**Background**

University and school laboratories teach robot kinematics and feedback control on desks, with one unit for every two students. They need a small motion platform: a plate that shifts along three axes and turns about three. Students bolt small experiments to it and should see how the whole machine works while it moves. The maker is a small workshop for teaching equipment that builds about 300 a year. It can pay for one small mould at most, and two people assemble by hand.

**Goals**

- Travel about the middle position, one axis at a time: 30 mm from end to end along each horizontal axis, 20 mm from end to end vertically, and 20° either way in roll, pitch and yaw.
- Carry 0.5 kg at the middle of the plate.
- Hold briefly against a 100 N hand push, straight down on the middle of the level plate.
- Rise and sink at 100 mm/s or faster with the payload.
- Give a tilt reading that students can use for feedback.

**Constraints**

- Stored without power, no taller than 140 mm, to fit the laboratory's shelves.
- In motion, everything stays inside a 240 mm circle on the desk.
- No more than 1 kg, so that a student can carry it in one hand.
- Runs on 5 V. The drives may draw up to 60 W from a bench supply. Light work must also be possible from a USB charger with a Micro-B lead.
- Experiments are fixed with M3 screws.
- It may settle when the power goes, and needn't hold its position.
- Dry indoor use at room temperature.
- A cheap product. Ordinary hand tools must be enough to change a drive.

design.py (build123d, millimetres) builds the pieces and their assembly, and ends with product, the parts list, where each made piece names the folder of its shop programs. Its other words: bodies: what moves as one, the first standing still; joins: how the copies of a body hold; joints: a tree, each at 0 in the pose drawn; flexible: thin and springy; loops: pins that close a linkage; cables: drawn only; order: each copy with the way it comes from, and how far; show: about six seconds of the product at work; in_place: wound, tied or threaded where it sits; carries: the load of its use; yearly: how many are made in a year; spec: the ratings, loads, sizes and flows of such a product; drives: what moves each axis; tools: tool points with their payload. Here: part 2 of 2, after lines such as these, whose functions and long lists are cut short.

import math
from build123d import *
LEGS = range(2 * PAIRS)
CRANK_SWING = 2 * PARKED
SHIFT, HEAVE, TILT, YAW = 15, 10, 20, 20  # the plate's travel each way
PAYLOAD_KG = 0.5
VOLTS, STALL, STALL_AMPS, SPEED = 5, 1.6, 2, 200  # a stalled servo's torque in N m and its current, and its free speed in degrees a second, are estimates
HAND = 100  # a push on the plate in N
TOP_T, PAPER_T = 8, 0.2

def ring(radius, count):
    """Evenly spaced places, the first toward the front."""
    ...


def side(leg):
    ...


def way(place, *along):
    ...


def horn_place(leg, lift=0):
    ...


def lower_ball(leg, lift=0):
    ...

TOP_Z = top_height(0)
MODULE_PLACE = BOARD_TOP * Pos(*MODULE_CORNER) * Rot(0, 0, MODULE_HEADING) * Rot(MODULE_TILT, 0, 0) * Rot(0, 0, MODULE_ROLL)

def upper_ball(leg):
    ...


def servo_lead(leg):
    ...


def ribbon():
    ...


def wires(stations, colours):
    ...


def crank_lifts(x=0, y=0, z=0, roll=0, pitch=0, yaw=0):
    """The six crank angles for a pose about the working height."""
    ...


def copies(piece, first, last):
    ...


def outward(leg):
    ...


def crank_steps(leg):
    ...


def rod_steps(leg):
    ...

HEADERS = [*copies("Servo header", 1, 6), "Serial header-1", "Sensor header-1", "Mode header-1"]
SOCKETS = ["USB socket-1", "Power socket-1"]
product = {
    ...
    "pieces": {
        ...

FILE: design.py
        "USB socket": {"bought": "USB Micro-B socket, high-current type 629105150521, 5 V 3 A", "material": "stainless steel", "finish": "nickel", "grams": 0.3},
        "Power socket": {"bought": "power socket XT30UPB-M, keyed, upright, for boards, 15 A", "material": "brass pins in pa66", "finish": "black plastic", "grams": 0.8},
        "Servo plug": {"bought": "servo plug, 3 crimp contacts, 2.54 mm pitch, 3 A", "material": "phosphor bronze in pbt", "finish": "black plastic", "grams": 0.5},
        "Ribbon plug": {"bought": "ribbon lead plug, 4 crimp contacts, 2.54 mm pitch", "material": "phosphor bronze in pbt", "finish": "black plastic", "grams": 0.7},
        "Sensor module": {"bought": "inertial sensor module GY-521 (MPU-6050), 3.3 V 5 mA, with header", "material": "FR4", "finish": "#1d4f8f plastic", "grams": 2},
        "Cable tie": {"bought": "cable tie 2.5 x 100, nylon, 80 N", "material": "pa66", "finish": "natural white nylon", "grams": 0.15, "flexible": True},
    },
    "bodies": {
        "frame": ["Lower plate-1"],
        **{f"crank {n}": [f"Servo output-{n}", f"Horn-{n}", f"Horn screw-{n}", *copies("Clamp screw", 2 * n - 1, 2 * n), f"Crank spacer-{n}", f"Ball-{n}", f"Pivot screw-{n}"] for n in range(1, 7)},
        **{f"rod {n}": [f"Rod-{n}", f"Link-{n}", f"Link-{n + 6}"] for n in range(1, 7)},
        "platform": ["Top plate-1", "Masking paper-1", *copies("Plate ball", 1, 6), *copies("Pivot screw", 7, 12)],
    },
    "joins": [
        *[[f"Horn-{n}", f"Servo output-{n}", "clamp"] for n in range(1, 7)],
        ["Masking paper-1", "Top plate-1", "glue"],  # it is the sheet's own masking, and is cut with the plate
        *[[pad, "Lower plate-1", "glue"] for pad in copies("Servo pad", 1, 6)],  # self-adhesive
        *[[part, "Main board-1", "solder"] for part in (*HEADERS, *SOCKETS)],
        # Plugs and jumper hold by their spring contacts, and pull off by hand
        *[[f"Servo plug-{n}", f"Servo header-{n}", "press"] for n in range(1, 7)],
        ["Mode jumper-1", "Mode header-1", "press"],
        ["Ribbon plug-1", "Sensor header-1", "press"],
        ["Ribbon plug-2", "Sensor module-1", "press"],
    ],
    "joints": [
        # A crank has its whole range only together with the others: the controller refuses poses that the balls can't follow
        *[{"name": f"servo {leg + 1}", "type": "hinge", "on": "frame", "moves": f"crank {leg + 1}", "at": list(horn_place(leg).position),
           "axis": list(way(horn_place(leg), 0, 0, side(leg))), "range": [0, CRANK_SWING]} for leg in LEGS],
        # Leg 1 leads up to the plate; the other five close loops.
        {"name": "lower ball 1", "type": "ball", "on": "crank 1", "moves": "rod 1", "at": list(lower_ball(0).position), "axis": outward(0)},
        {"name": "upper ball 1", "type": "ball", "on": "rod 1", "moves": "platform", "at": list(upper_ball(0).position), "axis": outward(0)},
        *[{"name": f"upper ball {leg + 1}", "type": "ball", "on": "platform", "moves": f"rod {leg + 1}", "at": list(upper_ball(leg).position),
           "axis": outward(leg)} for leg in LEGS[1:]],
    ],
    "loops": [{"type": "ball", "between": [f"rod {leg + 1}", f"crank {leg + 1}"], "at": list(lower_ball(leg).position), "axis": outward(leg)} for leg in LEGS[1:]],
    "drives": [{"joint": f"servo {n}", "by": [f"Servo case-{n}", f"Servo output-{n}"], "rated": round(STALL / 3, 2), "peak": STALL, "speed": SPEED, "brake": False} for n in range(1, 7)],
    "tools": [{"on": "Top plate-1", "at": [0, 0, TOP_Z + TOP_T / 2], "payload_kg": PAYLOAD_KG}],
    # Rails: +5 V for the servos, 15 A from the XT30 socket through a 15 A fuse to the 5 V plane, with 220 uF. For light work the USB Micro-B
    # socket feeds that plane alone, through a switch that passes 2.5 A, limits the current above that and tells the controller, which slows down.
    # +3.3 V, 0.03 A from a low-dropout regulator, which draws on either inlet through a diode; its own 100 uF bridge a dip for 10 ms.
    # Servos 1 to 6: each has its motor driver and its potentiometer inside, and no brake. Each hangs on one three-wire lead (brown ground,
    # red +5 V, orange pulse) from its header J2 to J7; the pulses come from the STM32's timers through 220 ohms.
    # Currents, from 2 A for a stalled servo, which its lead and plug bear: all six take 0.3 A to hold plate and payload, 4 A at rated torque,
    # 5 A under the hand's push, and 12 A at peak torque.
    # A small resistor in each servo's +5 V line tells the controller its current. When one stays above 0.7 A, a transistor cuts the +5 V of all six.
    # Inertial sensor: +3.3 V and the two-wire bus from header J8, on the ribbon (grey +3.3 V, purple ground, blue clock, green data).
    # Serial port: ground, receive and transmit at 3.3 V on header J9, the only one of 2 mm pitch; its lead is the user's.
    # There is no stop button and no fan: pulling the supply stops the drives.
    # The wires of a lead or of the ribbon are bonded side by side, and are listed one by one
    "cables": [
        *[wire for leg in LEGS for wire in wires(servo_lead(leg), ("#4a2c28", "#d2201e", "#f08a1c"))],
        *wires(ribbon(), ("#c9c2c0", "#5a3a96", "#1c3f9e", "#0c8a5c")),
    ],
    "order": [
        {"put": ["Lower plate-1"]},
        {"put": copies("Standoff", 1, 6), "from": [0, 0, 1], "travel": 10},
        {"put": copies("Frame screw", 1, 6), "from": [0, 0, -1], "travel": 15},
        {"put": copies("Servo pad", 1, 6), "from": [0, 0, 1], "travel": 10},
        *[{"put": [f"Servo case-{n}", f"Servo output-{n}"], "from": [0, 0, 1], "travel": 55} for n in range(1, 7)],
        {"group": "controller", "steps": [
            {"put": ["Main board-1"]},
            {"put": SOCKETS, "from": [0, 0, 1], "travel": 10},
            {"put": HEADERS, "from": [0, 0, 1], "travel": 10},
            {"put": ["Mode jumper-1"], "from": [0, 0, 1], "travel": 10},
        ]},
        {"group": "deck", "steps": [
            {"put": ["Upper plate-1"]},
            {"put": copies("Board spacer", 1, 3), "from": [0, 0, 1], "travel": 10},
            {"put": ["@controller"], "from": [0, 0, 1], "travel": 20},
            {"put": copies("Board screw", 1, 3), "from": [0, 0, 1], "travel": 30},
            {"put": copies("Board nut", 1, 3), "from": [0, 0, -1], "travel": 10},
        ]},
        {"put": ["@deck"], "from": [0, 0, 1], "travel": 30},  # each lead and its plug go up through a window first
        {"put": copies("Frame screw", 7, 12), "from": [0, 0, 1], "travel": 15},
        {"put": [*copies("Servo plug", 1, 6), "Ribbon plug-1"], "from": [0, 0, 1], "travel": 15},
        {"group": "sensor", "steps": [
            {"put": ["Sensor module-1"]},
            {"put": ["Ribbon plug-2"], "from": list(way(MODULE_PLACE, 0, 0, 1)), "travel": 10},
        ]},
        {"put": ["@sensor"], "from": [0, 0, 1], "travel": 25},  # only its ribbon holds it
        {"put": copies("Cable tie", 1, 6), "in_place": "tied"},
        *[step for leg in LEGS for step in crank_steps(leg)],
        {"group": "table", "steps": [
            {"put": ["Top plate-1"]},
            {"put": ["Masking paper-1"], "from": [0, 0, 1], "travel": 5},
            *[step for leg in LEGS for step in rod_steps(leg)],
        ]},
        {"put": ["@table"], "from": [0, 0, 1], "travel": 90},
        *[{"put": copies("Pivot screw", leg + 1, leg + 2), "from": outward(leg), "travel": 20} for leg in LEGS[::2]],
    ],
    "show": [
        {"move": crank_lifts(z=HEAVE), "seconds": 0.9},
        {"move": crank_lifts(z=-HEAVE), "seconds": 0.4},
        *[{"move": crank_lifts(x=x, y=y), "seconds": 0.4} for x, y in ring(SHIFT, 4)],
        *[{"move": crank_lifts(**{axis: hand * angle}), "seconds": 0.7} for axis, angle in (("yaw", YAW), ("roll", TILT), ("pitch", TILT)) for hand in (1, -1)],
        {"move": crank_lifts(), "seconds": 0.4},
    ],
    "carries": [{"on": ["Top plate-1"], "newtons": 9.81 * PAYLOAD_KG}],
    "spec": {
        "grams": 800, "volts": VOLTS, "watts": len(LEGS) * STALL_AMPS * VOLTS,
        "loads": [{"joint": "servo 1", "newton_metres": STALL}, {"on": "Top plate-1", "newtons": HAND, "way": [0, 0, -1], "at": [0, 0, TOP_Z + TOP_T / 2]}],
    },
}
